Hospitals that treat cancer with X-rays need a radiotherapy linear accelerator of a single energy for everyday work. It aims a shaped beam at one fixed point, the isocentre, from every side of a patient on a motorised couch. Staff work close beside it, often bent over the patient. They need clear space under the head, a couch low enough to sit on, and a way to bring the patient down in a power cut. A fault in one dose monitor must never leave the beam on.

It is middle-priced for its trade: running cost and simple service count for more than extra functions. It stands indoors in existing treatment rooms, whose wall lasers already mark the isocentre. The room supplies cooling water.

The maker builds medical machines, with machining, plate, sheet, plastics, timber, vacuum and electronics work in house or nearby, and foundries, forges, moulders and component makers on call.

| Need | Target or limit |
|---|---|
| Volume | 100 a year |
| Beam | 6 MV X-rays, source 1,000 mm from isocentre |
| Isocentre | 1,295 mm above floor (room lasers) |
| Beam directions | full circle at 6°/s |
| Beam axis | within 1 mm of isocentre at all angles |
| Field at isocentre | 40 to 350 mm square, corners whole |
| Leakage 1 m from source | at most 0.1 % of the beam |
| Free space, head to isocentre | at least 320 mm |
| Beam accessories | 15 kg |
| Patient | 200 kg |
| Couch top height | 720 mm or lower, to 1,500 mm or higher, within 60 s |
| Couch travel | ±220 mm across, 1,200 mm along, a quarter turn each way about the isocentre |
| Floor recess | at most 350 mm deep |
| Ceiling | 3,000 mm |
| Mass | at most 9,500 kg |
| Supply | 400 V three-phase, 15 kW |

The designer's answer:

**1. What the room and the patient fix**

The source stands 1,295 + 1,000 = 2,295 mm above the floor when the beam points down. Because the head goes full circle, gravity loads every jaw and drive in it from any side. The patient adds 2.0 kN to a top that must reach far beyond its support. These cases size the machine.

**2. An upright accelerating guide, and a dish in the floor**

A guide lying along the arm needs a bending magnet with its own supply and cooling. For one energy that buys little. I stand a short guide of five and a half cavities straight over the target. The head then reaches 1,353 mm from the axis, 58 mm more than the isocentre height. The rounded corner of its hump swings 64 mm below the floor. The turntable therefore carries a dish 90 mm deep, which leaves 23 mm over the cap in its middle.

Five steel slabs, 360 mm high together, surround the target and most of the guide. Lead would be thinner, but it is soft and needs a casing. Steel carries itself on four M20 studs.

**3. One bearing, and a stand that wants to tip**

A ring on rollers round the patient would have to enclose a head of 1,353 mm radius, so it would be over 2.7 m across and in the staff's way. I use a C-shaped gantry on one sealed crossed-roller ring, 640 by 860 mm.

- About 4,700 kg turns (estimate). With its centre taken 1 m ahead of the bearing, the moment is 4,700 × 9.81 × 1 = 46 kN m.
- The worst of 18 M20 screws on the 690 mm circle takes 4 × 46 / (18 × 0.69) = 15 kN, or 61 MPa.
- The combined 6,700 kg lies about 0.56 m ahead of the stand's foot, so the two rear foot screws pull 6,700 × 9.81 × 0.56 / 0.60 / 2 = 31 kN each. The stand is bolted to a base frame that is anchored and grouted in the recess.
- Four 100 mm steel slabs and a 25 mm trim plate balance the head. About 220 N m is left over (estimate).

The bearing seats are milled after welding, since welding would pull them out of flat.

**4. One chain drive used twice**

A 0.55 kW worm gearmotor of 190:1 drives a 12B chain from 15 to 160 teeth. The gantry needs its 220 N m of imbalance plus friction. The drive is rated at 1,500 N m, which at 6°/s takes 157 W. Chain pull is 1,500 / 0.485 = 3.1 kN. Teeth cut on the bearing would be stiffer, but the big sprocket is a laser-cut plate. An encoder on the gantry itself covers the chain's slack. The turntable uses the same bearing, sprocket and motor laid flat, so 200 like sets are needed a year. Its axis is upright, so it has only friction and starting to overcome.

**5. Jaws that keep facing the source**

At the widest field's edge the rays slope by 0.2. A square-faced jaw 78 mm deep would be cut slantwise over 16 mm and blur the edge. The upper tungsten jaws swing on arcs about the target. The lower pair slides, and a cam tilts it on the way.

| Axis | Needs | Has |
|---|---|---|
| Upper jaw | 31.7 kg × 9.81 × 0.32 m = 100 N m | 125 N m |
| Lower jaw | about 37.5 kg × 9.81 = 368 N | 600 N |
| Collimator | one jaw of each pair over centre: about 45 N m | 85 N m |

Worm and screw drives hold the jaws without power. The collimator motor has a brake.

**6. Lifting the couch out of a shallow recess**

Slides and top take 257 mm. At the brief's limits a single ram would have 720 - 257 + 350 = 813 mm for a stroke of 780 mm, with only 33 mm left for guidance. One scissor stage that rises from 123 mm to a slope of 58°, as mine do, would need arms of (780 + 123) / sin 58° = 1,065 mm in a frame 950 mm long. Two stages with 760 mm arms fit.

At the bottom the scissor multiplies load by 2 × 750 / 123 = 12.2. Patient and moving parts weigh about 5.3 kN, so the screw pulls 65 kN before friction. The 140 N m gearmotor gives 79 kN through a 40 × 10 ball screw. The 350 mm of screw travel takes 350 / 7.5 = 47 s. A ball screw runs back, so the motor has a brake, and a battery unit lowers the couch in a power cut.

**7. A top with no metal under the beam**

Two steel bars, 25 × 80 mm, run along the edges, 480 mm apart. Only the last 13 mm of the plywood treatment panel, at its foot end, rest on a cross bar. The top rides on four carriages near its foot, 390 mm apart. A patient lying centred on that panel bends each bar to 981 × 1,158 / 26,667 = 43 MPa, and the bars sag 2.3 mm there. One who sits on the tip brings 981 × 1,910 / 26,667 = 70 MPa. Both slides run level, so the 400 N at each rack has only friction and starting to overcome.

**8. Lines and the ways to stop**

The gantry turns ±185°, so hanging loops on a seven-lane drum serve it. Slip rings would also have to pass water and 12 kV. Two dose boards, each with its own chamber, can each end the beam. Stop buttons and door switches drop two contactors in series.

**9. Making**

- Frames: cut plate, welded, then milled on bearing seats. At 100 a year, large casting patterns don't pay.
- Covers: mostly vacuum-formed ABS, with cheap tools for large shells. The dish is spun.
- Guide: milled copper cells, trimmed on the bench, then furnace brazed.
- Reamed as sets and marked: saddle with top bars; jaw deck with interface plate and upper accessory ring.
- Bought: bearings, rails, motors, screws, tungsten blocks, magnetron, modulator, gun and bellows.

**10. Assembly and service**

1. Level, anchor and grout the base; fit the turntable.
2. Set the stand by jack screws; fit bearing and drive.
3. Hang gantry frame and counterweight.
4. Raise the collimator from below, then fit the jaws.
5. Stack the lower shield layers, lower the sealed guide into them and close the shield above; add the microwave parts, then the collimator's drive.
6. Lay the lines of gantry and stand and fit their covers, then build the couch upward.

The collimator drive drops out from below. Key holes in the large sprockets and the plates on them reach the fixed bearing screws for retightening.

**11. Check against the brief**

| Target | Verdict |
|---|---|
| 100 a year | not shown: no process needs heavy tooling, but the hours for two machines a week have to be worked out |
| 6 MV | to be tested |
| Source 1,000 mm; isocentre 1,295 mm | met as drawn |
| Full circle, 6°/s | met: ±185°, 6°/s |
| Axis within 1 mm | to be tested, once the arm's sag and the bearing's runout are summed |
| Field 40 to 350 mm | sides met; whole corners to be tested: they reach 247 mm, the primary cone only 252 mm, and the source's own width blurs that edge; if they fall short, cone and filter must widen |
| Leakage 0.1 % | to be tested: estimated under 0.05 %, but 0.17 % in a 1° pencil behind the beam pipe. At 1 m that pencil is 17 mm wide and covers 2.4 cm²; leakage is averaged over 100 cm², which gives at most 0.05 + 0.17 × 2.4 / 100 = 0.054 % there |
| Free space 320 mm | met: 364 mm |
| Accessories 15 kg | met: under 1 MPa in the posts; a tray's 6 mm latch pin bends over 9 mm to 147 × 9 / 21.2 = 62 MPa, and mild steel yields at 235 |
| Patient 200 kg | to be tested: the edge bars carry it, even all on one (2 × 70 = 140 MPa of S235's 225 at 25 mm thickness). The lift has 79 - 65 = 14 kN left for friction; that friction, the load ratings of screw and nut, scissor, slides and total sag are not worked out here and must be before release |
| Couch height and time | met: 654 to 1,700 mm in 47 s, for 720 to 1,500 mm in 60 s; from 720 mm up the screw pulls at most 5.3 × 2 × 744 / 156.5 = 50 of 79 kN before friction |
| Couch travel | met: ±250 mm, 1,400 mm, ±95°, for ±220 mm, 1,200 mm, ±90° |
| Recess 350 mm | met: 313 mm, with 37 mm left for levelling and grout |
| Ceiling 3,000 mm | met: 2,654 mm |
| Mass 9,500 kg | met: about 8,300 kg (estimate) |
| 400 V, 15 kW | to be tested: the beam and all that runs with it take 32 A of the transformer's 42 A, and each of the three large drives up to 6 A. All three would make 50 A, so the control lets only one of them run with the beam on: 38 A. The draw on the 400 V side has still to be summed against 15 kW |
| One dose monitor fails | to be tested: the other board ends the beam by a line of its own. Both chambers share one bias foil, so a circuit that ends the beam when its voltage fails must be shown too |
| Patient down in a power cut | to be tested: the battery unit drives the lift downward |
| Middle price | not costed: parts, hours and, for running cost, the lives of magnetron, thyratron and gun have to be priced |

A trade-off I accept:

- Jaws fully open give almost 400 mm square, but with clipped corners.

Still open:

- The steel edge bars shadow oblique beams from below, and the brief asks for every side. They must be made to move aside, or the buyer asked which angles can be lost.
- The long slide's blocks and the lift's pivot arms have less play than their parts may vary, so some need fitting by hand until shims or closer tolerances are drawn.
- A driver board with all three channels at full load would run its bridges past 150 °C (estimate), so the control must never let all three carry full load at once. Heat sinks or a thermal cut-out have to be added as well.

design.py (build123d, millimetres) builds the pieces and their assembly, and ends with product, the parts list, where each made piece names the folder of its shop programs. Part 1 of 10:

FILE: design.py
"""6 MV radiotherapy accelerator: stand, C-shaped gantry, collimator, floor turntable and couch."""
import functools
import math
from collections import namedtuple
from dataclasses import dataclass, replace

from build123d import *


# The datum lies on the finished floor under the isocentre. Frame plates and covers are dimensioned from it, all else from its own origin.
X, Y, Z = Vector(1, 0, 0), Vector(0, 1, 0), Vector(0, 0, 1)
BOTH = (-1, 1)
FAR = 5000
ISO_Z = 1295  # gantry axis above the floor
TARGET_Z = ISO_Z + 1000

# Fasteners: ISO 261 coarse threads, ISO 273 medium clearance holes
CAP, BUTTON, FLUSH, GRUB, STUD, WOOD, DOWEL, STANDOFF = "ISO4762", "ISO7380", "ISO10642", "ISO4026", "ROD", "WOOD", "ISO2338", "male-female hexagon standoff"
PITCH = {3: 0.5, 4: 0.7, 5: 0.8, 6: 1, 8: 1.25, 10: 1.5, 12: 1.75, 16: 2, 20: 2.5}
CLEARANCE = {3: 3.4, 4: 4.5, 5: 5.5, 6: 6.6, 8: 9, 10: 11, 12: 13.5, 16: 17.5, 20: 22}
COARSE_CLEARANCE = {6: 7}  # ISO 273 coarse, for rows of screws some two metres long
CAP_HEAD = {3: 5.5, 4: 7, 5: 8.5, 6: 10, 8: 13, 10: 16, 12: 18, 16: 24, 20: 30}
BUTTON_HEAD = {3: 5.7, 4: 7.6, 5: 9.5, 6: 10.5, 8: 14, 10: 17.5}
STANDOFF_STUB = {3: 6, 5: 8, 6: 10}
WASHER_T, THIN_WASHER_T = 3, 1.6
PLAY, PRESS = 0.05, 0.05  # in running fits, and on pressed bushes
BLOCK_WASHER, LOCKING_NUT = (12, 6.4), {3: (5.5, 2.4, 3.9), 4: (7, 3.2, 5), 6: (10, 5.2, 7)}  # ISO 10511: across flats, thread, height

# Slewing ring, ISO 606 12B-1 chain and worm gearmotor, shared by gantry and turntable
Slewing = namedtuple("Slewing", "bore outside height step inner_circle outer_circle holes")
MAIN_RING = Slewing(640, 860, 62, 6, 345, 405, 18)
SPACER_D, SPACER_BORE, SPACER_T = 760, 620, 68
SEAT_DEPTH, RING_SEAT, SPACER_SEAT = 3, (365, 440), (305, 385)  # milled flat within 0.05 between these radii, and left bare
SEAT_RING_T, SEAT_RING_BORE_R, PLUG_WELD_R, PLUG_WELD_D = 8, 340, 352, 8
SEAT_LIFT = SEAT_RING_T - SEAT_DEPTH
KEY_HOLE_D, KEY_HOLE_ANGLES, DISH_PLUG_D = 34, (50, 130, 230, 310), 30
CHAIN_PITCH, CHAIN_LINKS, ROLLER_D, CHAIN_INSIDE, CHAIN_W, CHAIN_H = 19.05, 192, 12.07, 11.68, 22.7, 16.1
WHEEL_TEETH, SPROCKET_TEETH, SPROCKET_T, SPROCKET_HUB, SPROCKET_L = 160, 15, 10, 69, 35
MAIN_SHAFT_D, MAIN_SHAFT_L = 30, 82
GEARBOX, GEARBOX_T, WORM_OFFSET, MAIN_MOTOR_D, MAIN_MOTOR_L, BRAKE_L = 130, 110, 45, 104, 250, 60
MOTOR_PLATE_T, MOTOR_FEET_X, MOTOR_FEET_Y, TENSION_SLOT = 12, (-95, 125), 70, 15
POST_D, POST_WALL, POST_L = 25, 6, 105
FEEDBACK_D, FEEDBACK_T, TAIL_D = 44, 20, 6

# Base frame and turntable
PIT_Z, BASE_T, BASE_R, BASE_HALF, BASE_DUCT = -288, 25, 690, 450, 60
WEB_X, WEB_T, WEB_Y, PAD_T = 400, 20, 1000, 30
RIM_R, RIM_W, RIM_T, PIT_WALL_T, PIT_WALL_GAP = 658, 15, 10, 10, 22
DECK_R, DECK_T, DECK_BORE_R = 630, 50, 250
DECK_HALF = 605  # two flats under the floor ring
DECK_Z = PIT_Z + SEAT_LIFT + MAIN_RING.height + SPROCKET_T + SPACER_T - SEAT_DEPTH + DECK_T
FLOOR_RING_R, FLOOR_RING_T, DISH_R, DISH_FLANGE_R, DISH_FLAT_R, DISH_DEPTH, DISH_T = 640, 6, 470, 490, 200, 90, 4
DISH_CAP_R, DISH_CAP_T = 130, 3
LEVELLING_AT, ANCHOR_D, ANCHOR_OFFSET, FOOT_HOLE_D = ((350, -470), (350, 1100), (350, 1990)), 22, 55, 26

# Stand
STAND_HALF, STAND_FRONT_Y, STAND_BACK_Y, STAND_Z, CHAMFER_X, DOOR_Z = 635, 1435, 2110, 2555, 590, 1930
PLINTH_HALF, PLINTH_Y, PLINTH_Z = 520, (1455, 2105), 145
SHEET, SHEET_R, DOOR_GAP, PANEL_FLANGE_X = 2, 4, 4, 470
STOP_AT, RECESS, RECESS_DEPTH, LOCK_AT = (1700, 1368), (110, 130), 42, (1657, 1220)
FOOT_T, FRONT_PLATE_Y, FRONT_PLATE_T, FRAME_HALF, SIDE_FRAME_T = 40, 1527, 40, 500, 20
COVER_LUG = (560, 30, 12)  # inner end, seam, thickness
EAR_X, EAR_H, EARS_Z, SHELVES_Z, SHELF_T, DUCT_AT = 600, 80, (400, LOCK_AT[1], 2300), (700, 1750), 10, (0, 1700)
TIE_Y, TIE_BAR, AXLE_D, SCALE_Y, SCALE_R, SCALE_T = 2060, 40, 25, 1088, 160, 3  # the fixed axle of the gantry's angle scale
UNIT_FOOT_T, KEEPER_T = 5, 20
HINGE_D, HINGE_L, HINGE_PIN_D, HINGE_LIFT, HINGE_X, HINGES_Z, DOOR_SWING = 14, 80, 8, 29, 495, (400, 1670), 186
DOOR_EDGE_X, DOOR_TAB_X = HINGE_X + 7, HINGE_X - 3
TAG_D, TAG_T, TAG_L, TAG_SLEEVE_D = 12, 1, 26.5, 6.7  # earth terminals
DOOR_SWITCH, DOOR_SWITCH_Z = (95, 26, 24), 426

BACK_PLATE_T, BACK_PLATE_HALF, CABLE_BORE_R = 60, 555, 280
BACK_PLATE_Y = FRONT_PLATE_Y - SEAT_LIFT - MAIN_RING.height - SPROCKET_T - SPACER_T + SEAT_DEPTH - BACK_PLATE_T
ARM_X, ARM_T, COLUMN_Y, COLUMN_Z, ARM_Z, ARM_TOP_Z, ARM_TIP_Y, ARM_R = 380, 30, 1129, 1000, 2106, 2400, -200, 430
HEAD_PLATE_T, HEAD_PLATE_Y, RF_SHELF_T, RF_SHELF_Y, BOW_W = 40, (-330, 440), 20, (460, 1100), 40
HEAD_Z, RF_SHELF_Z = ARM_Z + HEAD_PLATE_T, ARM_Z + RF_SHELF_T
REAR_SLAB_T, FRONT_SLAB_T, SLAB_TOP_Z, WEIGHT_STUDS_AT = 100, 100, 990, ((-330, 640), (330, 640), (-200, 400), (200, 400))
SLAB_Y = BACK_PLATE_Y - 2 * REAR_SLAB_T
WEIGHT_FRONT_Y = SLAB_Y - 2 * FRONT_SLAB_T
Shield = namedtuple("Shield", "r t")
SHIELDS = SHIELD_BASE, SHIELD_RING, SHIELD_COLLAR, SHIELD_CAP, SHIELD_CROWN = Shield(205, 60), Shield(300, 80), Shield(280, 80), Shield(220, 60), Shield(220, 80)
SHIELD_BORE_R, SHIELD_SLOT, SHIELD_STUD_R, SHIELD_GAP = 85, 110, 180, 3
SHIELD_SEAT = (70, SHIELD_BASE.r + SHIELD_GAP)
GUN_SHIELD, GUN_SHIELD_T, GUN_ROOM, GUN_FRAME_T, GUN_DUCT_D, HOSE_X = (284, 212), 80, (244, 120), 25, 13, 112
SHIELD_LID, SHIELD_LID_SINK, TRIM_WEIGHT_T = (270, 176, 30), 10.5, 25
RIB_T, RIB_BLOCK, RIB_BLOCK_L, COLUMN_RIB_Y, ARM_RIB_AT = 10, 40, 80, 1175, (565, 2150)

# Wind-up drum for the gantry's cables and hoses
LANES, LANE_PITCH, LANES_Y, LINE_PITCH, LINES_DROP, FESTOON = 7, 16, 1813, 14, 56, 185
CORE_R, CORE_T, CORE_GAP, DIVIDER_R, CORE_FLANGE_R, CORE_FLANGE_T = 100, 3, (185, 235), 150, 304, 6
ENCODER_D, ENCODER_T, ENCODER_HUB_D, ENCODER_HUB_L = 76, 32, 37, 46

# Beam line
CHAMBER_R, CHAMBER_BORE_R, CHAMBER_RING_T, FOIL_T, FOIL_TAB, TAB_ANGLE, CHAMBER_DROP, BEAM_HOLE_R = 70, 48, 1, 0.5, (6, 14), 62, 25, 75
CHAMBER_WINDOW_T, FOIL_VENT_D = 1.5, 3.5
PRIMARY_R, PRIMARY_T, PRIMARY_SINK, PRIMARY_MOUTH_R, PRIMARY_ANGLE, FILTER_R, FILTER_FLANGE_T, FILTER_CONE = 110, 80, 10, 2.5, 14, 40, 3, (21, 14)
PRIMARY_Z = HEAD_Z + SHIELD_BASE.t
PRIMARY_DOWEL_R, PRIMARY_DOWEL_ANGLE, PRIMARY_SLOT_L, PRIMARY_SLOT_DEPTH = PRIMARY_R - 12, 30, 12, 17
CELL, CELL_T, CELLS, FED_CELL, CAVITY_DEPTH, CAVITY_FILLET, NOSE_CONE_R, NOSE_GAP, BEAM_PIPE_D = 100, 50, 5, 1, 22, 5, 9, 14, 6.5
CAVITY_R, END_CAVITY_R, FED_CAVITY_R = 32.9, 33.6, 32.3  # 2998 MHz with two coupling slots, with one, and with the iris too; each is trimmed on the bench before brazing
TARGET_BLOCK_W, TARGET_BLOCK_T, TARGET_D, TARGET_T, TARGET_FLOOR_T, ANODE_T = 150, 39, 6.35, 1, 2, 5
TARGET_SLOT_L, TARGET_SLOT_DEPTH = 8, 14
GUN_D, GUN_T, GUN_COLLAR_BORE, GUN_COLLAR_T, GUN_SEAT, BOOT_D, BOOT_T, GUN_LEAD_D = 50, 20, 40, 5, 1, 80, 6, 8
CELLS_Z = PRIMARY_Z + PRIMARY_T + TARGET_BLOCK_T
ANODE_Z, FEED_Z = CELLS_Z + CELLS * CELL_T, CELLS_Z + (FED_CELL + 0.5) * CELL_T
COUPLER_W, COUPLER_BORE, COUPLER_L, COUPLER_LID, COUPLER_DEPTH = 44, 38, 36, 5, 20
TUNING_POST_D, TUNING_POST_HEAD, TUNING_POST_AT, TUNING_GAP = 12, (16, 2), 9, 8.4  # the gap brings a side cavity to 2998 MHz
FEED_W, FEED_H, FEED_WALL, FLANGE, FLANGE_T, WINDOW_Y, WINDOW_L, FLEX_L, CIRCULATOR_L = 76, 38, 2, (114.3, 76.2), 8, 310, 40, 150, 200  # WR284 guide, CPR284F flanges
VACUUM_WALL = 4  # heavy-wall WR284, from the fed cell to the window
HEAVY = VACUUM_WALL - FEED_WALL
PUMP_Y, PUMP_TUBE_D, PUMP_BORE, NECK_D, NECK_L, PINCH_L, PINCH_FLAT, WINDOW_COLLAR, FEED_SEAT, BRAZE_GAP = 268, 19, 16, 28, 18, 50, 8, 6, 4, 0.1
COOLING_D, COOLING_WALL, COOLING_AT, COOLING_SEAT, COOLING_Z, COOLING_BEND, COOLING_TAIL = 10, 1, (40, 28), 15, ANODE_Z + ANODE_T + 20, 20, 20
CHANNEL_D, CHANNEL_Y, CHANNEL_PLUG_L = 9, -12, 8

# Collimator
HEAD_RING = Slewing(260, 400, 40, 6, 145, 185, 8)
GEAR_MODULE, GEAR_TEETH, PINION_TEETH, GEAR_T, PINION_HUB_D, PINION_HUB_L, BACKLASH = 2, 216, 24, 20, 32, 14, 0.1
PINION_R = GEAR_MODULE * PINION_TEETH / 2
PLANET_D, PLANET_L, PLANET_SHAFT_D, PLANET_SHAFT_L, PLANET_BOSS_D, PINION_SEAT = 56, 150, 12, 58, 32, 38
Key = namedtuple("Key", "w l top way")  # DIN 6885; its top and the keyway's count from the axis
MAIN_KEY, PLANET_KEY, JAW_KEY = Key(8, 50, 18, 18.3), Key(4, 32, 7.5, 7.8), Key(2, 14, 4.8, 5)
MOUNT, MOUNT_T, MOUNT_HOLES = (110, 60), 8, (44, 8.5)
GEAR_Z = ARM_Z - HEAD_RING.height - GEAR_T
TOP_PLATE_R, TOP_PLATE_T, JAW_DECK_R, JAW_DECK_T, BEAM_WINDOW, PILLAR_D, PILLAR_AT = 325, 20, 312, 16, (220, 210), 30, (215, 200)
TOP_PLATE_Z = GEAR_Z - TOP_PLATE_T
JAW_RADII, JAW_OPEN, JAW_SPAN, JAW_TRAVEL, JAW_TOP_Z = (280, 358), 11.3, 22.5, 19.8, GEAR_Z - 2  # upper jaws swing about the target
JAW_WINDOW_Y, MOTOR_SHIFT = (70, 184), 12
LOOP_WALL, LOOP_FLOOR_R, LOOP_FLOOR_T, LOOP_LIFT, LOOP_EARS, LOOP_EAR_R = (12, 20), 80, 3, 16, (90, 225, 315), 122
LOOP_BEND, LOOP_ANCHOR, LOOP_EXIT, LOOP_EXIT_R, LOOP_EXIT_SLOT, LOOP_PITCH, P_CLIP_D, P_CLIP_T = 215, 124, 106, 117, (30, 16), 4.3, 15, 1.5
CHEEK_X, CHEEK_T, CHEEK_GAP, TRACK_R, TRACK_ANGLES, TRACK_ROLLER_D = 98, 15, 0.3, 335, (15, 30), 16
SECTOR_MODULE, SECTOR_TEETH, SECTOR_T, SECTOR_ANGLES, JAW_PINION_TEETH, JAW_PINION_SHIFT, JAW_PINION_ANGLE, JAW_SHAFT_D = 2.5, 286, 8, (12, 41), 12, 0.3, 19, 8
JAW_GEARBOX, JAW_SHAFT_L, JAW_PINION_HUB_D, JAW_DRIVE_L, JAW_SCREW_L = (48, 30), 32, 20, 110, 185
HEAD_DUCT, COLLIMATOR_DUCT_X, COLLIMATOR_DUCT_Y, ACCESS_D = (0, 105), 121, 28, 18
MIRROR_DROP, MIRROR_TILT, MIRROR_X, MIRROR_HALF, MIRROR_T, LIGHT_PORT, LIGHT_NOTCH = 200, 30, (-105, 44), 56, 3, (148, 24), 18
LAMP_BODY, LAMP_BRACKET, LAMP_SHIFT, LAMP_WASHER = (28, 44, 30), (52, 64, 3), 6, (25, 6.4, 2)
PLUNGER_D, PLUNGER_PITCH, PLUNGER_L, PLUNGER_PIN_D, PLUNGER_STROKE, PLUNGER_Y, PLUNGER_ROOM = 12, 1.5, 17, 6, 9, -135, 17  # the trays' latches
READER, READER_X, READER_SINK = (46, 20, 22), -105, 17
LOWER_JAW_TAIL, LOWER_JAW_L, LOWER_JAW_Z, LOWER_JAW_TRAVEL = 215, 184, (1850, 1928), 88
JAW_PIVOT, JAW_FOLLOWER, JAW_LUG_X, JAW_BUSH_D = (100, 1900), (196, 1890), (87, 123), 16
TRUNNION_D, TRUNNION_L, TRUNNION_HEAD = 12, 40, (18, 9)  # ISO 7379
TRUNNION_END_PLAY = 0.5  # under each head; the jaw floats along its face, which leaves the field's edge where it is
CAM_Y, CAM_T, CAM_FEET_X, CAM_FOOT_W, CARRIER_TIE_X = -99, 10, (120, 258), 17, (220, 245)
CARRIER_X, CARRIER_GAP, CARRIER_T, JAW_RAIL_Y, JAW_SCREW_Y, JAW_SCREW_D, JAW_SCREW_LEAD, JAW_NUT, JAW_DRIVE_X, JAW_DRIVE_D = 142, 212, 10, 125, 175, 10, 2, (24, 44, 24), -10, 36
ACCESSORY_R, ACCESSORY_T, ACCESSORY_SLOT, ACCESSORY_POST, ACCESSORY_POST_AT = 240, 25, (150, 140), (25, 90, 85), (204, -25)
CROSSHAIR, CROSSHAIR_T, CROSSHAIR_L, INTERFACE_T, TRAY_RAIL, TRAY_RAIL_Y, DRUM_OPENING_R = (268, 250), 1, 200, 10, (12, 20, 3), (-185, 125), ACCESSORY_R + 6

Guide = namedtuple("Guide", "w h height block_w block_l holes d sink pitch")
SMALL_GUIDE, LARGE_GUIDE, CROSS_GUIDE = Guide(15, 12.5, 24, 34, 57, (26, 26), 4, 4.5, 60), Guide(23, 22, 40, 48, 84, (35, 35), 6, 9, 60), Guide(28, 26, 45, 60, 120, (60, 40), 8, 12, 80)
CROSS_RAIL_L, LONG_RAIL_L, END_STOP_T, END_STOP_H, END_STOP_GAP = 650, 1910, 8, 38, 4

# Couch lift
RISER_X, RISER_Y, RISER_W, TOE_W, TOE_T, COUCH_Z, COUCH_FLOOR_T = 117.5, (-590, -492), 165, 185, 40, 14, 20
SILL_X, SILL_T, COUCH_FLOOR_Y = 210, 25, (-1710, -760)
ARM_L, ARM_W, ARM_BELLY, LINK_T, INNER_LANE, OUTER_LANE = 760, 60, 115, 20, 166, 188
PIN_D, BUSH_D, CENTRE_D, CENTRE_BUSH_D, BUSH_RIM, BUSH_FLANGE_T = 30, 34, 40, 44, 4, 1.8
LUG_L, LUG_R, LIFT_STOP, LIFT_STOP_X = 130, 35, (40, 50, 70), 144
PIVOT_Y, PIVOT_Z, STAGE_RISE, TIE_TUBE, TIE_ALONG, STUB_DEPTH, PIN_CHAMFER, SLEEVE, SLEEVE_L = -855, 112, 225, (40, 8), 280, 35, 1, (41, 5), SILL_X - OUTER_LANE - 0.1
SPREAD = math.sqrt(ARM_L**2 - STAGE_RISE**2)
CROSSHEAD_Y, TOP_PIN_Z = PIVOT_Y - SPREAD, PIVOT_Z + 2 * STAGE_RISE
LIFT_RANGE = (-24, 326)  # of the crosshead: the couch top stands 650 to 1700 above the floor
CROSSHEAD, LIFT_RAIL_X, LIFT_SCREW_D, LIFT_LEAD, LIFT_SCREW_Y, JOURNAL_D, DRIVE_END_D = (100, 90), 95, 40, 10, -1680, 30, 25
LIFT_HUB_D, CARRIAGE_DUCT, BEAM_DUCT, BEAM_DUCT_D = 46, (0, -1120), (-1040, 668), 20
BALL_NUT_D, BALL_NUT_L, BALL_NUT_FLANGE, BALL_NUT_CIRCLE = 63, 125, (93, 70, 14), 39  # DIN 69051 form B
BULKHEAD_T, BULKHEAD_HALF, BULKHEAD_END_Z, GUSSET_X, GUSSET_L, GUSSET_H, GUSSET_T = 50, 105, 95, 82, 275, (110, 20), 20
BULKHEAD_Y = CROSSHEAD_Y + LIFT_RANGE[1] + CROSSHEAD[0] / 2
THRUST_Y, THRUST_L, THRUST_D, THRUST_FLANGE, LIFT_MOTOR_D, LIFT_MOTOR_L = BULKHEAD_Y + 15, 60, 80, 106, 96, 290
LIFT_MOTOR_Y, THRUST_FLANGE_T = THRUST_Y + 113, THRUST_Y + THRUST_L - 1 - BULKHEAD_Y - BULKHEAD_T

# Couch
BASE_COVER_HALF, BASE_COVER_Y, BASE_COVER_Z, TOE_Y, TOE_Z, HEM_Z = 275, (-1725, -745), 165, -465, 78, 12
BELLOWS_HALF, BELLOWS_Y, BELLOWS_CORNER, FOLDS, FOLD_DEPTH, BELLOWS_FLANGE_T = 268, (-1718, -760), 46, 13, 50, 4
LIP_HALF, LIP_Y, LIP_Z, LIP_T = 295, (-1745, -755), 531, 12
PLATFORM_HALF, PLATFORM_Y, PLATFORM_Z, PLATFORM_END_T, CROSS_RAIL_Z, CROSS_RACK_Y = 277, (-1670, -800), 600, 20, 574, -1345
GROOVE_AT, GROOVE_CHANNEL = -920, (25, 9, 2)
GROOVE_BRIDGE, CROSS_SEAT = 30, 5
RELIEF_Y, RELIEF_H = -1090, 18  # the side covers' lower edge stands this high over the platform, from the rack on
COUCH_LOOP_Y, COUCH_LOOP_X, COUCH_CLIP_X, LOOP_GUIDE, LOOP_GUIDE_X = (-1133, -1207), 52, -88, 12, (-74, 236)  # its two runs, and its bend with the carriage centred
GROMMET, GROMMET_X, GROMMET_WALL = (46, 24), -123, 2
SHIFT, CROSS_TRAVEL, LONG_TRAVEL = 105, 250, 1400
CARRIAGE_END_T, CARRIAGE_END_HALF, CARRIAGE_Z, CARRIAGE_T, CARRIAGE_HALF = 30, 268, 635, 15, 240
BEAM_X, BEAM_T, BEAM_H, BEAM_Y, BEAM_END_T, LONG_RAIL_Z, BLOCKS_Y = 125, 20, 96, (-2780, -770), 12, 716, (-2705, -2315)
BEAM_Z = CARRIAGE_Z + CARRIAGE_T
BEAM_LID_T, BEAM_SLOT = 6, 7.5  # no finger enters the slot, nor the gap under the saddle and cross bars
BRAKE_STRIP, BRAKE_STRIP_Y = (4, 30), (-2780, -1750)
SIDE_COVER_X, SIDE_COVER_Y, SIDE_COVER_Z, COVER_STANDOFF_X = (213, 275), (-1748, -722), (604, 749), 228
KEYPAD_Y, KEYPAD_Z, KEYPAD_T, KEYPAD_DEPTH, KEYPAD_RIM, KEY_STRIP = (-1065, -760), (660, 722), 22, 18, 8, (128, 14)
TOP_HALF, TOP_Z, PANEL_T, TOP_BAR, HEAD_END_Y, PANELS_Y = 265, 857, 18, (25, 80), -360, (-675, -1550, -2800)
PANEL_EDGE_R, TOP_BAR_STEP, STRAP_SCREWS_Y, RAIL_STOP_T = 4, (-1543, 8), (-1656, -1788), 3
TOP_BAR_Z = TOP_Z - PANEL_T - TOP_BAR[1]
CROSS_BAR, SADDLE_T, SADDLE_Y, SADDLE_CHEEK_T, SADDLE_CHEEK_H, LONG_SEAT = (40, 80), 25, (-2750, -2270), 20, 80, 5
HANGER_X, HANGER_Y, HANGER_ANGLE, HANGER_T, HEAD_HOLLOW = 58, (-2640, -2470), (40, 90), 5, 400
HEAD_BRACKET_Y, HEAD_BRACKET_Z, HEAD_BRACKET_T, HEAD_GROOVE_W = (-770, -500), (770, 820), 15, 24
CROSS_RACK_H, LONG_RACK_H, RACK_FOOT = 12, 25, (20, 5)
SIDE_RAIL, SIDE_RAIL_Z, SIDE_RAILS_Y = (10, 28), 806, ((-1534, -645), (-2800, -1538))
SIDE_RAIL_SCREWS_Y = ((-690, -712, -1502, -1520), (-1552, -1572, -1941, -1965, -2323, -2347, -2740, -2764))
PENDANT, PENDANT_AT, PENDANT_SLOT, HOOK_W, HOOK_T, HOOK_LIP = (58, 30, 320), (-250, -1776, 736), (-36, -14), 20, 4, 15

Strap = namedtuple("Strap", "w h d")
CLAMP, CLIP, STRAP_W, STRAP_T = Strap(LANES * LANE_PITCH, 14, 5), Strap(30, 12, 4), 16, 2
LANE_X, ARM_CLIP_ALONG, HAIRPIN_W, HANGING_Y, HANGING_Z = -140, 150, 160, -990, 400
CORD_X, CORD_Z, CORD_DUCT, GLAND_D, GLAND_PITCH, GLAND_L = -165, 612, (-165, -1640), 12, 1.5, 8
PILOT_ANGLE, PILOT_D, PILOT_L, PILOT_DUCT_R, PILOT_DUCT_D, PILOT_RELIEF_D = 207, 6, 8, 228, 5, 9
BOARD, BOARD_T, BOARD_HOLES, BOARD_LIFT, PLUGS_AT = (100, 160), 1.6, (90, 150), 10, (41, 34)

WALL, SHELL_WALL = 4, 5
TRIM = 25  # the forming tool runs on past each trim line
HALF_WIDTH, SIDE_R, TOP_R, BOTTOM_R, SHOULDER_R = 635, 7500, 1260, 1125, 45
TAPER = 0.058  # the sides close in toward the nose
HOOD_DRAFT, HOOD_PIVOT_X, COVER_DRAFT = 1.3, 510, 1.2  # the rear hood's back and the couch covers' top and bottom lean by degrees
BACK_Y, GROOVE_Y, STEP_Y, CREAM_Y, FACE_Y = 1404, 1280, 1218, 1095, 1070
BELT_Z, STEP_Z, CREAM_Z, PAN_Z = 2248, 2160, 2047, 2012
GROOVE_R, STEP_R, THROAT_R = 250, 145, 450
ARM_SEAM_Y, HOOD_SEAM_Z, WAIST_SEAM_Z, SEAM = 380, 1990, 843, 2
GROOVE_W, BELT_T, FLANGE_LAP, RETURN_X = 17, 25, 20, 470
BACK_IN, GROOVE_IN, BAND_IN, STEP_IN, FLANK_IN, LIP_IN = 6, 7, 13, 20, 32, 49  # how far each band lies inside the widest line
LIP_LEAN, PAN_LEAN, LIP_R, LIP_GAP = 0.5, 0.3, 12, 3
NOSE_Y, NOSE_R, NOSE_CORNER_R, NOSE_RAKE = -473, 653, 90, 0.13
CONE_Z, CHEEK_Y, CHEEK_RAKE, NOSE_CLOSING, SIDE_LEAN = 2282, -265, 0.7, 0.7, 0.14
HUMP_Z, HUMP_HALF, HUMP_FRONT_Y, HUMP_NOSE_R, HUMP_BACK_Y, HUMP_R, HUMP_ROOT_R = 2648, 150, -160, 300, 170, 22, 10
HUMP_RAKES = 0.14, 0.35, 1.8  # sides, nose, back
THROAT_FOOT_Z, THROAT_FOOT_R, THROAT_PULL = 870, 45, 40
BULGE_Y, BULGE_HALF, BULGE_SIDE_R, BULGE_SIDE_Z, BULGE_TOP_Z, BULGE_TOP_R, BULGE_BOTTOM_R, BULGE_DRAFT, BULGE_ROOT_R = 891, 503, 3000, 800, 750, 3800, 1028, 0.2, 6
INSET_IN, INSET_T, BEAD, APRON, APRON_Y, APRON_T = 32, 3, (16, 6, 4), (568, 835, 930), 1100, 5
DRUM_TOP_Z, DRUM_Z, DRUM_TOP_R, DRUM_R, SHROUD_R, SHROUD_T, BAND_R, BAND_H, BAND_T = 1925, 1800, 345, 331, 335, 3, 330, 75, 2
JAW_DECK_Z = DRUM_Z + WALL + JAW_DECK_T
DISPLAY_W, DISPLAY_H, DISPLAY_R, BEZEL_W, BEZEL_LIP, BEZEL_T, DIAL_PANEL_W, DIAL_D, PANE_T = 1026, 506, 35, 48, 12, 12, 356, 310, 3
BEZEL_R, PANE_PLAY, TRAY_HOLE_R, LATCH_BLOCK = 5, 0.3, MAIN_RING.outer_circle + 20, (30, 25, 25)
TICKS, TICK_L, TICK_IN, TICK_W, SCALE_WINDOW, INDEX_ANGLE, INDEX_H, INDEX_T = 72, 20, 22, 0.3, (70, (6, 64)), 16, 84, 1
RANGE_X, RANGE_ANGLE, RANGE_HOLE_D, RANGE_SSD, RANGE_BARREL = 305, 45, 50, 900, (30, 180)  # the range projector looks out of the throat's bend
READOUTS_Z, READOUT, LOUVRE_PITCH, LOUVRE_W = (81, 41, -15, -71), (46, 16), 12, 3
PLAQUE_T, NOSE_PLAQUE, NOSE_PLAQUE_Z, WEIGHT_PLAQUE_Z, FACE_PLAQUE_AT, FACE_PLAQUE, LATCH_AT = 1, (236, 44), 2105, 595, (-330, 970), (293, 57), (260, 2034)

# ---------------------------------------------------------------- shapes that many pieces use


def front(y):
    """Sketch plane with x across and z up; it extrudes toward the couch."""
    return Plane.XZ.offset(-y)


def side(x):
    """Sketch plane with y across and z up; it extrudes toward +x."""
    return Plane.YZ.offset(x)


def level(z):
    return Plane.XY.offset(z)


def span(x=(-FAR, FAR), y=(-FAR, FAR), z=(-FAR, FAR)):
    """The block between these limits."""
    low, high = [Vector(*[pick(r) for r in (x, y, z)]) for pick in (min, max)]
    return Solid.make_box(*(high - low), Plane(low))


def rod(at, way, d, length):
    return Solid.make_cylinder(d / 2, length, Plane(Vector(at), z_dir=way))


def polar(r, angle):
    return r * math.cos(math.radians(angle)), r * math.sin(math.radians(angle))


def ring(r, count, start=0):
    return [polar(r, start + 360 * k / count) for k in range(count)]


def grid(us, vs):
    return [(u, v) for u in us for v in vs]


def pair(half, middle=0):
    return middle - half, middle + half


def middle(limits):
    return sum(limits) / 2


def extent(limits):
    return abs(limits[1] - limits[0])


def shrunk(limits, by):
    return limits[0] + by, limits[1] - by


def row(pitch, count, centre=0):
    return [centre + pitch * (k - (count - 1) / 2) for k in range(count)]


def mirrored(half):
    """A whole outline from its right half."""
    return half + [(-p[0], *p[1:]) for p in half[::-1] if p[0]]


def bend_at(a, b, c, r):
    """Four points on the arc of radius r that rounds the corner b."""
    u, v = (a - b).normalized(), (c - b).normalized()
    half = math.acos(u.dot(v)) / 2
    centre, start = b + (u + v).normalized() * (r / math.sin(half)), b + u * (r / math.tan(half))
    sweep = math.copysign(180 - 2 * math.degrees(half), v.cross(u).Z)
    return [centre + (start - centre).rotate(Axis.Z, sweep * k / 3) for k in range(4)]


def runs_of(points, wall=0, closed=False):
    """Straights (two points) and arcs (four) of the line through (u, v, corner radius), moved to its left by wall."""
    ps, n = [Vector(p[0], p[1]) for p in points], len(points)
    normals = [Z.cross(ps[(k + 1) % n] - ps[k]).normalized() for k in range(n if closed else n - 1)]
    sides = [(normals[k - 1], normals[k]) if closed else (normals[max(k - 1, 0)], normals[min(k, n - 2)]) for k in range(n)]
    ps = [p + (a + b) * (wall / (1 + a.dot(b))) for p, (a, b) in zip(ps, sides)]
    corners = [bend_at(ps[k - 1], ps[k], ps[(k + 1) % n], points[k][2] - math.copysign(wall, a.cross(b).Z)) if points[k][2:] and points[k][2] else [ps[k]] for k, (a, b) in enumerate(sides)]
    runs = []
    for k, corner in enumerate(corners):
        runs += [corner] * (len(corner) > 1)
        if (closed or k < n - 1) and (corner[-1] - corners[(k + 1) % n][0]).length > 1e-6:
            runs.append([corner[-1], corners[(k + 1) % n][0]])
    return runs


def edges_of(runs):
    return [Edge.make_line(*r) if len(r) == 2 else Edge.make_three_point_arc(r[0], r[1], r[3]) for r in runs]


def outline(points):
    """The face inside the corners (u, v) or (u, v, radius)."""
    face = Face(Wire(edges_of(runs_of(points, closed=True))))
    return face if face.normal_at().Z > 0 else -face


def rect(us, vs, r=0):
    return outline([(us[0], vs[0], r), (us[1], vs[0], r), (us[1], vs[1], r), (us[0], vs[1], r)])


def folded(points, t):
    """The section of a sheet that lies to the left of the line through (u, v, bend radius)."""
    near, far = runs_of(points), runs_of(points, t)
    face = Face(Wire(edges_of(near + [[near[-1][-1], far[-1][-1]]] + far + [[far[0][0], near[0][0]]])))
    return face if face.normal_at().Z > 0 else -face


def through(face):
    """The endless prism of a face."""
    return Solid.extrude(face.translate(face.normal_at() * -FAR / 2), face.normal_at() * FAR)


def turned(points, angle=360):
    """The body that the outline of (r, z, corner radius) sweeps about z."""
    return Solid.revolve(Plane.XZ * outline(points), angle, Axis.Z)


def drilling(d, depth):
    """A blind hole down z, with the drill's point."""
    return turned([(0, 1), (0, -depth - 0.3 * d), (d / 2, -depth), (d / 2, 1)])


def round_seat(radii, z=0):
    """What is milled away between two radii, from z up."""
    return Solid.revolve(Plane.XZ * rect(radii, (z, z + SEAT_DEPTH)), 360, Axis.Z)


def disc(r, u=0, v=0, seam=0):
    return Face(Wire.make_circle(r)).rotate(Axis.Z, seam).translate((u, v, 0))


def strip(low, high):
    return outline([(-FAR, low), (FAR, low), (FAR, high), (-FAR, high)])


def common(faces, corner=0):
    """What all these faces share, with its corners rounded."""
    face = faces[0]
    for other in faces[1:]:
        face = (face & other).faces()[0]
    return face.fillet_2d(corner, face.vertices()) if corner else face


def sewn(faces):
    solid = Solid(Shell(faces)).fix()
    return solid if solid.volume > 0 else Solid(solid.wrapped.Reversed())


def skin(section, profile, wall=0, twists=False):
    """A solid through section(inset, height, wall) along a profile of (inset, height, radius) that runs from the rim to the flat crown. With wall: the room inside. A last run that twists takes more sections."""
    up = 1 if profile[-1][1] > profile[0][1] else -1
    runs = runs_of([(-p[0], up * p[1], *p[2:]) for p in profile], wall)[:-1]
    if twists:
        runs[-1] = [runs[-1][0] + (runs[-1][1] - runs[-1][0]) * k / 5 for k in range(6)]
    wires = [[section(-p.X, up * p.Y, wall).outer_wire() for p in run] for run in runs]
    faces = [f for run in wires for f in Shell.make_loft(run, ruled=len(run) == 2).faces()]
    return sewn([Face(wires[0][0]), *faces, Face(wires[-1][-1])])


def tooth_gaps(module, teeth, angles, shift=0):
    """Involute gaps of 20 degrees, each centred on one of these angles; shift is the profile's, in modules."""
    pitch, alpha = module * teeth / 2, math.radians(20)
    base, root, tip = pitch * math.cos(alpha), pitch + (shift - 1.25) * module, pitch + (shift + 1.3) * module
    start = base if base > root + module / 2 else root

    def flank(r, s):
        a = math.acos(min(base / r, 1))
        half = ((math.pi - 4 * shift * math.tan(alpha)) * module + 2 * BACKLASH) / (4 * pitch) + math.tan(a) - a - math.tan(alpha) + alpha
        return Vector(r * math.cos(half), s * r * math.sin(half))

    flanks = [Edge.make_three_point_arc(*[flank(r, s) for r in (start, pitch + shift * module, tip)]) for s in BOTH]
    feet = [Edge.make_line(flank(root, s), flank(start, s)) for s in BOTH if start > root]
    gap = Face(Wire([*flanks, *feet, *[Edge.make_line(flank(r, -1), flank(r, 1)) for r in (root, tip)]]))
    return [(gap if gap.normal_at().Z > 0 else -gap).rotate(Axis.Z, a) for a in angles]


def roller_gaps(teeth, start=0):
    """The seats of the chain's rollers round a sprocket."""
    r, seat = CHAIN_PITCH / 2 / math.sin(math.pi / teeth), 0.51 * ROLLER_D
    lean = 20 + 90 / teeth
    heel, rise = Vector(r, 0) + Vector(*polar(seat, 90 + lean)), Vector(*polar(9, lean))
    tip, flip = heel + rise, lambda p: Vector(p.X, -p.Y)
    gap = Face(Wire([Edge.make_three_point_arc(heel, (r - seat, 0), flip(heel)), *Wire.make_polygon([flip(heel), flip(tip), tip, heel], close=False).edges()]))
    return [gap.rotate(Axis.Z, start + 360 * k / teeth) for k in range(teeth)]


def keyway(key):
    return through(rect((0, key.way), pair(key.w / 2)))


def fitted_key(key, end):
    """A key on the side +x of a shaft that ends at that z."""
    return Solid.extrude(side(0) * rect(pair(key.w / 2 - 0.01), (end - 1 - key.l, end - 1), key.w / 2 - 0.01), X * key.top)


# ---------------------------------------------------------------- screws: each set is stated once, and gives the holes in all that it passes


@dataclass(frozen=True)
class Screws:
    """Like screws. A seat is the point under a head and the way out of the work; grip is what the shank passes before its thread bites."""

    kind: str
    d: int
    length: int
    grip: float
    seats: tuple

    def __add__(self, other):
        return replace(self, seats=self.seats + other.seats)

    def at(self, *frames):
        return replace(self, seats=tuple(((f * Pos(p)).position, (f * Pos(out)).position - f.position) for f in frames for p, out in self.seats))

    def within(self, frame):
        return self.at(frame.inverse())

    def both_sides(self):
        return self + replace(self, seats=tuple((Vector(-p.X, p.Y, p.Z), Vector(-out.X, out.Y, out.Z)) for p, out in self.seats))

    def topped(self, kind, length, grip):
        """The screws that go into these standoffs."""
        return Screws(kind, self.d, length, grip, tuple((p + out * (self.length + grip), out) for p, out in self.seats))

    @property
    def places(self):
        return [Plane(p, z_dir=out).location for p, out in self.seats]

    @property
    def nuts(self):
        """Where nuts stand, on the far side of the grip."""
        return [Plane(p - out * self.grip, z_dir=-out).location for p, out in self.seats]

    @property
    def name(self):
        return f"{self.kind} {'M' * (self.kind not in (WOOD, DOWEL))}{self.d}x{self.length}"

    @property
    def thread_end(self):
        return (STANDOFF_STUB[self.d] if self.kind == STANDOFF else self.length) + 2 * PITCH[self.d]

    @property
    def screw(self):
        return fastener(self.kind, self.d, self.length)


def screws(kind, d, length, grip, plane, points, out=1):
    """Heads on these points of a plane; with out = -1 they lie on its far side."""
    return Screws(kind, d, length, grip, tuple((plane.from_local_coords(p), plane.z_dir * out) for p in points))


def dowels(d, length, plane, points):
    """Pins of fit m6 that stand on these points of a plane; their holes are reamed H7."""
    return screws(DOWEL, d, length, 0, plane, points)


def ream(*sets, blind=False):
    """The holes of dowels, right through or ending in the drill's point."""
    for s in sets:
        r, past = s.d / 2, 2 if blind else FAR / 10
        hole = turned([(0, -past - 0.6 * r), (r, -past), (r, s.length + past), (0, s.length + past + 0.6 * r)])
        add([at * hole for at in s.places], mode=Mode.SUBTRACT)


def clear(*sets, sunk=0, sizes=CLEARANCE):
    """Clearance holes, countersunk where the heads are, or counterbored by sunk."""
    for s in sets:
        r, head = sizes[s.d] / 2, {FLUSH: 1.12 * s.d, WOOD: s.d}.get(s.kind)
        mouth = [(r, r - head), (head + 1, 1)] if head else [(r, 0), (CAP_HEAD[s.d] / 2 + 0.5, 0), (CAP_HEAD[s.d] / 2 + 0.5, sunk + 1)] if sunk else [(r, 1)]
        hole = turned([(0, -s.grip - 1), (r, -s.grip - 1), *mouth, (0, mouth[-1][1])])
        add([at * hole for at in s.places], mode=Mode.SUBTRACT)


def tap(*sets, through=0):
    """Tapped holes, drilled two pitches past the thread, or tapped right through a wall of that thickness."""
    for s in sets:
        r, core, end = s.d / 2, (s.d - PITCH[s.d]) / 2, s.thread_end
        floor = [(0, -s.grip - through - 1), (r, -s.grip - through - 1)] if through else [(0, -end - 2 * PITCH[s.d]), (core, -end - 2 * PITCH[s.d]), (core, -end), (r, -end)]
        hole = turned([*floor, (r, 1 - s.grip), (0, 1 - s.grip)])
        add([at * hole for at in s.places], mode=Mode.SUBTRACT)


def tap_to_shaft(*sets):
    """Tapped holes for set screws, which end in a bore."""
    for s in sets:
        tap(s, through=s.length - s.grip + 1)


def thread(male, d, start, end, pitch=None):
    return {"male": male, "d": d, "pitch": pitch or PITCH[d], "from": [round(v, 3) for v in start], "to": [round(v, 3) for v in end]}


def threads(*sets):
    """The tapped holes of a bought unit."""
    return [thread(False, s.d, p - out * s.grip, p - out * s.thread_end) for s in sets for p, out in s.seats]

@functools.cache
def fastener(kind, d, length):
    r = d / 2
    tip = [(0, -length), (r - 0.5, -length), (r, 0.5 - length)]
    with BuildPart() as screw:
        if kind == STANDOFF:
            with BuildSketch():
                RegularPolygon(CAP_HEAD[d] / 2, 6, major_radius=False)
            extrude(amount=length)
            add(rod((0, 0, 0), -Z, d, STANDOFF_STUB[d]))
            add(rod((0, 0, length), -Z, d, min(length - 2, 2.5 * d)), mode=Mode.SUBTRACT)
            return screw.part
        if kind == DOWEL:
            add(rod((0, 0, 0), Z, d, length))
            chamfer(screw.edges().filter_by(GeomType.CIRCLE), d / 10)
            return screw.part
        if kind == CAP:
            head = [(r, 0), (CAP_HEAD[d] / 2, 0), (CAP_HEAD[d] / 2, 0.9 * d), (CAP_HEAD[d] / 2 - 0.1 * d, d), (0, d)]
        elif kind == BUTTON:
            head = [(r, 0), (BUTTON_HEAD[d] / 2, 0), (BUTTON_HEAD[d] / 2, 0.1 * d), (0.7 * d, 0.38 * d), (0.4 * d, 0.55 * d), (0, 0.55 * d)]
        else:
            rim = {FLUSH: 1.12 * d, WOOD: d}.get(kind, r)
            head = [(r, r - rim)] * (rim > r) + [(rim, 0), (0, 0)]
        add(turned(tip + head))
        if kind != STUD:
            with BuildSketch(level(head[-1][1])):
                RegularPolygon((0.4 if kind == CAP else 0.28) * d, 6, major_radius=False)
            extrude(amount=-0.45 * d, mode=Mode.SUBTRACT)
    return screw.part


# ---------------------------------------------------------------- where the units sit, and what screws them down


def frame(origin, x, z):
    return Plane(Vector(origin), x_dir=x, z_dir=z).location


def flipped(at, axis):
    """Half a turn about an axis through a point."""
    return Pos(at) * Rot(*(axis * 180)) * Pos(-Vector(at))


def chain_centres():
    """The distance between the sprockets that takes up the chain's links, and the slope of its runs."""
    distance = 800
    for _ in range(20):
        slope = math.asin((WHEEL_R - SPROCKET_R) / distance)
        distance = (CHAIN_LINKS - WHEEL_TEETH * (0.5 + slope / math.pi) - SPROCKET_TEETH * (0.5 - slope / math.pi)) * CHAIN_PITCH / 2 / math.cos(slope) * 0.5 + distance * 0.5
    return distance, math.degrees(slope)


def feet(width, depth, d, length):
    """Four screws in the corners of a unit's foot."""
    return screws(CAP, d, length, UNIT_FOOT_T, level(UNIT_FOOT_T), grid(pair(width / 2 - 2 * d), pair(depth / 2 - 2 * d)))


def rail_screws(guide, count):
    return screws(CAP, guide.d, {4: 16, 6: 25, 8: 30}[guide.d], guide.h - guide.sink, level(guide.h - guide.sink), grid(row(guide.pitch, count), [0]))


def stop_screws(guide, *ends):
    """Their heads stop a carriage whose middle has come to one of these ends; the sign of each tells on which side it stands."""
    reach = guide.block_l / 2 + CAP_HEAD[guide.d] / 2
    return screws(CAP, guide.d, guide.d + 2, 0, level(guide.h), [(end + way * reach, 0) for end, way in ends])


def rail_ends(length):
    """x points away from the rail."""
    return [at * Pos(length / 2, 0, 0) for at in (HALF_TURN, HOME)]


def end_stop_screw(guide):
    return screws(FLUSH, 6, 25, END_STOP_T, side(END_STOP_T), [(0, guide.h - 8)])


def block_screws(guide, t, kind=CAP):
    """They end a millimetre short of the floor of the block's holes; on the larger blocks a washer lies under each head."""
    shim, bite = {4: (0, 6), 6: (WASHER_T, 7), 8: (THIN_WASHER_T, 8.4)}[guide.d]
    return screws(kind, guide.d, round(t + shim + bite), t + shim, level(guide.height + t + shim), grid(*[pair(size / 2) for size in guide.holes]))


HOME, HALF_TURN = Location(), Rot(0, 0, 180)

# Both chain drives: z is the bearing's axis, x points at the motor
WHEEL_R, SPROCKET_R = [CHAIN_PITCH / 2 / math.sin(math.pi / n) for n in (WHEEL_TEETH, SPROCKET_TEETH)]
CENTRES, CHAIN_SLOPE = chain_centres()
CHAIN_Z = MAIN_RING.height + SPROCKET_T / 2
WHEEL_PHASE = 90 - CHAIN_SLOPE
SPROCKET_PHASE = WHEEL_PHASE + CENTRES * math.cos(math.radians(CHAIN_SLOPE)) / CHAIN_PITCH * 360 / SPROCKET_TEETH
GANTRY_DRIVE, TABLE_DRIVE = frame((0, FRONT_PLATE_Y - SEAT_LIFT, ISO_Z), -Z, -Y), frame((0, 0, PIT_Z + SEAT_LIFT), Y, Z)
GANTRY_MOTOR, TABLE_MOTOR = GANTRY_DRIVE * Pos(CENTRES, 0, -SEAT_LIFT), TABLE_DRIVE * Pos(CENTRES, 0, POST_L + MOTOR_PLATE_T - SEAT_LIFT) * Rot(180, 0, 0)
GANTRY_SHAFT, TABLE_SHAFT = GANTRY_MOTOR * Rot(0, 0, SPROCKET_PHASE), TABLE_MOTOR * Rot(0, 0, -SPROCKET_PHASE)
GANTRY_SPROCKET, TABLE_SPROCKET = GANTRY_SHAFT * Pos(0, 0, SEAT_LIFT + CHAIN_Z) * Rot(180, 0, 0), TABLE_SHAFT * Pos(0, 0, POST_L + MOTOR_PLATE_T - SEAT_LIFT - CHAIN_Z)
MAIN_REAR = Pos(0, 0, -GEARBOX_T) * Rot(180, 0, 0)
OUTER_SEAT = MAIN_RING.height - MAIN_RING.step - 22
RING_SCREWS = screws(CAP, 20, 65, OUTER_SEAT + SEAT_LIFT, level(OUTER_SEAT), ring(MAIN_RING.outer_circle, MAIN_RING.holes, 10))
GANTRY_RING_SCREWS, TABLE_RING_SCREWS = RING_SCREWS.at(GANTRY_DRIVE), replace(RING_SCREWS, length=60).at(TABLE_DRIVE)
PLUG_WELDS = ring(PLUG_WELD_R, 12, 15)
HUB_HOLES, HUB_Z = ring(MAIN_RING.inner_circle, MAIN_RING.holes, 10), MAIN_RING.height + SPROCKET_T + SPACER_T
HUB_SCREWS = screws(CAP, 20, 180, SPROCKET_T + SPACER_T + BACK_PLATE_T - SEAT_DEPTH, level(HUB_Z + BACK_PLATE_T - SEAT_DEPTH), HUB_HOLES)
GANTRY_HUB_SCREWS = HUB_SCREWS.at(GANTRY_DRIVE)
DECK_SCREWS = screws(CAP, 20, 160, SPROCKET_T + SPACER_T + DECK_T - SEAT_DEPTH, level(HUB_Z + DECK_T - SEAT_DEPTH), HUB_HOLES).at(TABLE_DRIVE)
HUB_DOWELS = dowels(12, 120, level(MAIN_RING.height - 20), ring(MAIN_RING.inner_circle, 2))
GEARBOX_SCREWS = screws(CAP, 10, 25, MOTOR_PLATE_T, level(MOTOR_PLATE_T), grid(pair(45), pair(45)))
MOTOR_FEET = grid(MOTOR_FEET_X, pair(MOTOR_FEET_Y))
GANTRY_MOTOR_SCREWS = screws(CAP, 12, 35, MOTOR_PLATE_T, level(MOTOR_PLATE_T), MOTOR_FEET).at(GANTRY_MOTOR)
TABLE_MOTOR_SCREWS = screws(CAP, 12, 140, MOTOR_PLATE_T + POST_L, level(0), MOTOR_FEET, -1).at(TABLE_MOTOR)
SPROCKET_GRUB = screws(GRUB, 6, 16, -0.5, side(MAIN_KEY.top + 16), [(0, SPROCKET_L / 2)])
FEEDBACK_SCREWS = screws(CAP, 3, 25, FEEDBACK_T, level(FEEDBACK_T), grid(pair(16), [0]))

# Base frame and turntable
LEVELLING_SCREWS = screws(GRUB, 20, 2 * BASE_T, BASE_T, level(PIT_Z + BASE_T), LEVELLING_AT).both_sides()
FLOOR_STANDOFFS = screws(STANDOFF, 6, -FLOOR_RING_T - DECK_Z, 0, level(DECK_Z), ring(610, 8, 22.5) + ring(540, 4, 45))
FLOOR_RING_SCREWS = FLOOR_STANDOFFS.topped(FLUSH, 16, FLOOR_RING_T)
DISH_SCREWS = screws(FLUSH, 4, 10, FLOOR_RING_T, level(0), ring(DISH_R + 11, 8, 22.5))
DISH_CAP_SCREW = screws(FLUSH, 4, 8, DISH_CAP_T, level(DISH_CAP_T - DISH_DEPTH), [(0, 0)])
RISERS = [Pos(s * RISER_X, 0, 0) for s in BOTH]
RISER_SCREWS = screws(CAP, 16, 180, COUCH_Z + TOE_T - DECK_Z, level(COUCH_Z + TOE_T), grid(pair(50), pair(26, middle(RISER_Y))))

# Stand
FRAME_Y = (FRONT_PLATE_Y + FRONT_PLATE_T, PLINTH_Y[1] - 10)
FRAME_X, FRAME_Z, FRAME_BACK_Y = FRAME_HALF - SIDE_FRAME_T, STAND_Z - SHEET, STAND_BACK_Y - 2 * SHEET
FOOT_SCREWS = screws(CAP, 20, 70, FOOT_T + WASHER_T, level(FOOT_T + WASHER_T), grid(pair(450), (1495, 1620, 2060)))
JACK_SCREWS = screws(GRUB, 16, FOOT_T, 0, level(FOOT_T), [(395, 1495), (450, 2005)]).both_sides()
PLINTH_SCREWS = screws(BUTTON, 6, 12, SHEET, side(PLINTH_HALF), grid((1560, 2000), [FOOT_T / 2])).both_sides()
FRONT_COVER_SCREWS = screws(CAP, 5, 50, FRONT_PLATE_T, front(FRAME_Y[0]), grid(pair(EAR_X - 25), EARS_Z), -1)
SIDE_PANEL_Z = (DOOR_Z + DOOR_GAP, FRAME_Z)
SIDE_PANEL_SCREWS = screws(BUTTON, 6, 16, 2 * SHEET, front(STAND_BACK_Y), grid(pair(FRAME_HALF - SIDE_FRAME_T / 2), shrunk(SIDE_PANEL_Z, 120)), -1)
REAR_PANEL_SCREWS = screws(BUTTON, 6, 12, SHEET, front(FRAME_BACK_Y + SHEET), grid(pair(FRAME_HALF - SIDE_FRAME_T / 2), row(760, 3, 1040)), -1)
HINGES = [Pos(s * HINGE_X, STAND_BACK_Y + HINGE_D / 2, z) for s in BOTH for z in HINGES_Z]
LID_SCREWS = screws(BUTTON, 6, 12, SHEET, level(STAND_Z), grid(pair(FRAME_HALF - SIDE_FRAME_T / 2), (1620, 2050)))
RECESSES = [frame((s * STAND_HALF, *STOP_AT), Y * s, X * s) for s in BOTH]
STAND_STOPS = [at * Pos(0, 0, SHEET - RECESS_DEPTH) for at in RECESSES]
LOCKS = [frame((s * STAND_HALF, *LOCK_AT), -Y, X * s) for s in BOTH]
RECESS_SCREWS = screws(BUTTON, 4, 10, 2 * SHEET, level(SHEET), grid(pair(RECESS[0] / 2 - 8), pair(RECESS[1] / 2 - 8)))
DOOR_SWITCHES = [frame((s * (STAND_HALF - SHEET), FRAME_Y[0], DOOR_SWITCH_Z), X * s, Y) for s in BOTH]
DOOR_SWITCH_SCREWS = screws(CAP, 4, 35, DOOR_SWITCH[2], level(DOOR_SWITCH[2]), grid(pair(15, -85), [0]))
SCALE_SCREW = screws(BUTTON, 8, 16, SCALE_T, front(SCALE_Y), [(0, ISO_Z)])
AXLE_SCREW = screws(CAP, 10, 60, TIE_BAR, front(TIE_Y + TIE_BAR / 2), [(0, ISO_Z)], -1)
TRANSFORMER_FEET, TANK_FEET, PUMP_FEET, MAINS_FEET, BATTERY_FEET = feet(420, 280, 10, 20), feet(300, 300, 6, 16), feet(260, 140, 6, 16), feet(240, 130, 6, 16), feet(280, 140, 6, 14)
CHARGER_FEET, COOLER_FEET, BOTTLE_FEET, AMPLIFIER_FEET, SUPPLY_FEET, CONTACTOR_FEET = feet(440, 320, 6, 14), feet(150, 140, 6, 14), feet(160, 160, 6, 14), feet(80, 230, 5, 12), feet(120, 260, 5, 12), feet(90, 130, 5, 12)
TRANSFORMER, TANK, PUMP, MAINS_BOX = Pos(-215, 1910, FOOT_T), Pos(270, 1900, FOOT_T), Pos(260, 1660, FOOT_T), Pos(-280, 1660, FOOT_T)
CHARGER, COOLER, BOTTLE, BATTERY = [Pos(x, y, SHELVES_Z[0]) for x, y in ((-240, 1925), (60, 1950), (370, 1990), (-320, 1685))]
AMPLIFIERS, CONTACTORS, (SUPPLY, INTERLOCK) = [[Pos(x, 1930, SHELVES_Z[1]) for x in xs] for xs in (row(100, 3, -300), (175, 75), (-50, 300))]
FLOOR_UNIT_SCREWS = TANK_FEET.at(TANK) + PUMP_FEET.at(PUMP) + MAINS_FEET.at(MAINS_BOX)
LOWER_UNIT_SCREWS = CHARGER_FEET.at(CHARGER) + COOLER_FEET.at(COOLER) + BOTTLE_FEET.at(BOTTLE) + BATTERY_FEET.at(BATTERY)
UPPER_UNIT_SCREWS = AMPLIFIER_FEET.at(*AMPLIFIERS) + SUPPLY_FEET.at(SUPPLY) + CONTACTOR_FEET.at(*CONTACTORS)
BOARD_STANDOFFS = screws(STANDOFF, 3, BOARD_LIFT, 0, level(0), grid(pair(BOARD_HOLES[0] / 2), pair(BOARD_HOLES[1] / 2)))
BOARD_SCREWS, ON_STANDOFFS = BOARD_STANDOFFS.topped(CAP, 6, BOARD_T), Pos(0, 0, BOARD_LIFT)

# Gantry
WEIGHT_STUDS = screws(STUD, 20, 470, 2 * (REAR_SLAB_T + FRONT_SLAB_T) + 30, front(WEIGHT_FRONT_Y - 30), WEIGHT_STUDS_AT)
*SHIELDS_Z, SHIELD_Z = [HEAD_Z + sum(shield.t for shield in SHIELDS[:k]) for k in range(len(SHIELDS) + 1)]
SHIELD_STUDS = screws(STUD, 20, 420, SHIELD_Z - HEAD_Z + 28, level(SHIELD_Z + 28), ring(SHIELD_STUD_R, 4, 45))
STUD_WASHERS = [at * Pos(0, 0, -30) for at in WEIGHT_STUDS.places] + [at * Pos(0, 0, -28) for at in SHIELD_STUDS.places]
SHIELD_LID_Z = SHIELD_Z + GUN_SHIELD_T + GUN_FRAME_T
SHIELD_LID_SCREWS = screws(CAP, 10, 140, SHIELD_LID_Z - SHIELD_Z + SHIELD_LID[2] - SHIELD_LID_SINK, level(SHIELD_LID_Z + SHIELD_LID[2] - SHIELD_LID_SINK), grid(pair(60), pair(74)))
HOOD_SWITCH = frame((0, -GUN_SHIELD[1] / 2, HUMP_Z - WALL), Z, -Y)
TRIM_WEIGHT_SCREWS = screws(FLUSH, 12, 50, TRIM_WEIGHT_T, front(WEIGHT_FRONT_Y - TRIM_WEIGHT_T), grid(pair(120), (470, 660)))
HEAD_DOWELS = dowels(12, 80, level(ARM_Z - 20), ring(HEAD_RING.outer_circle, 2))  # through the head plate: they put shield and source on the collimator's axis
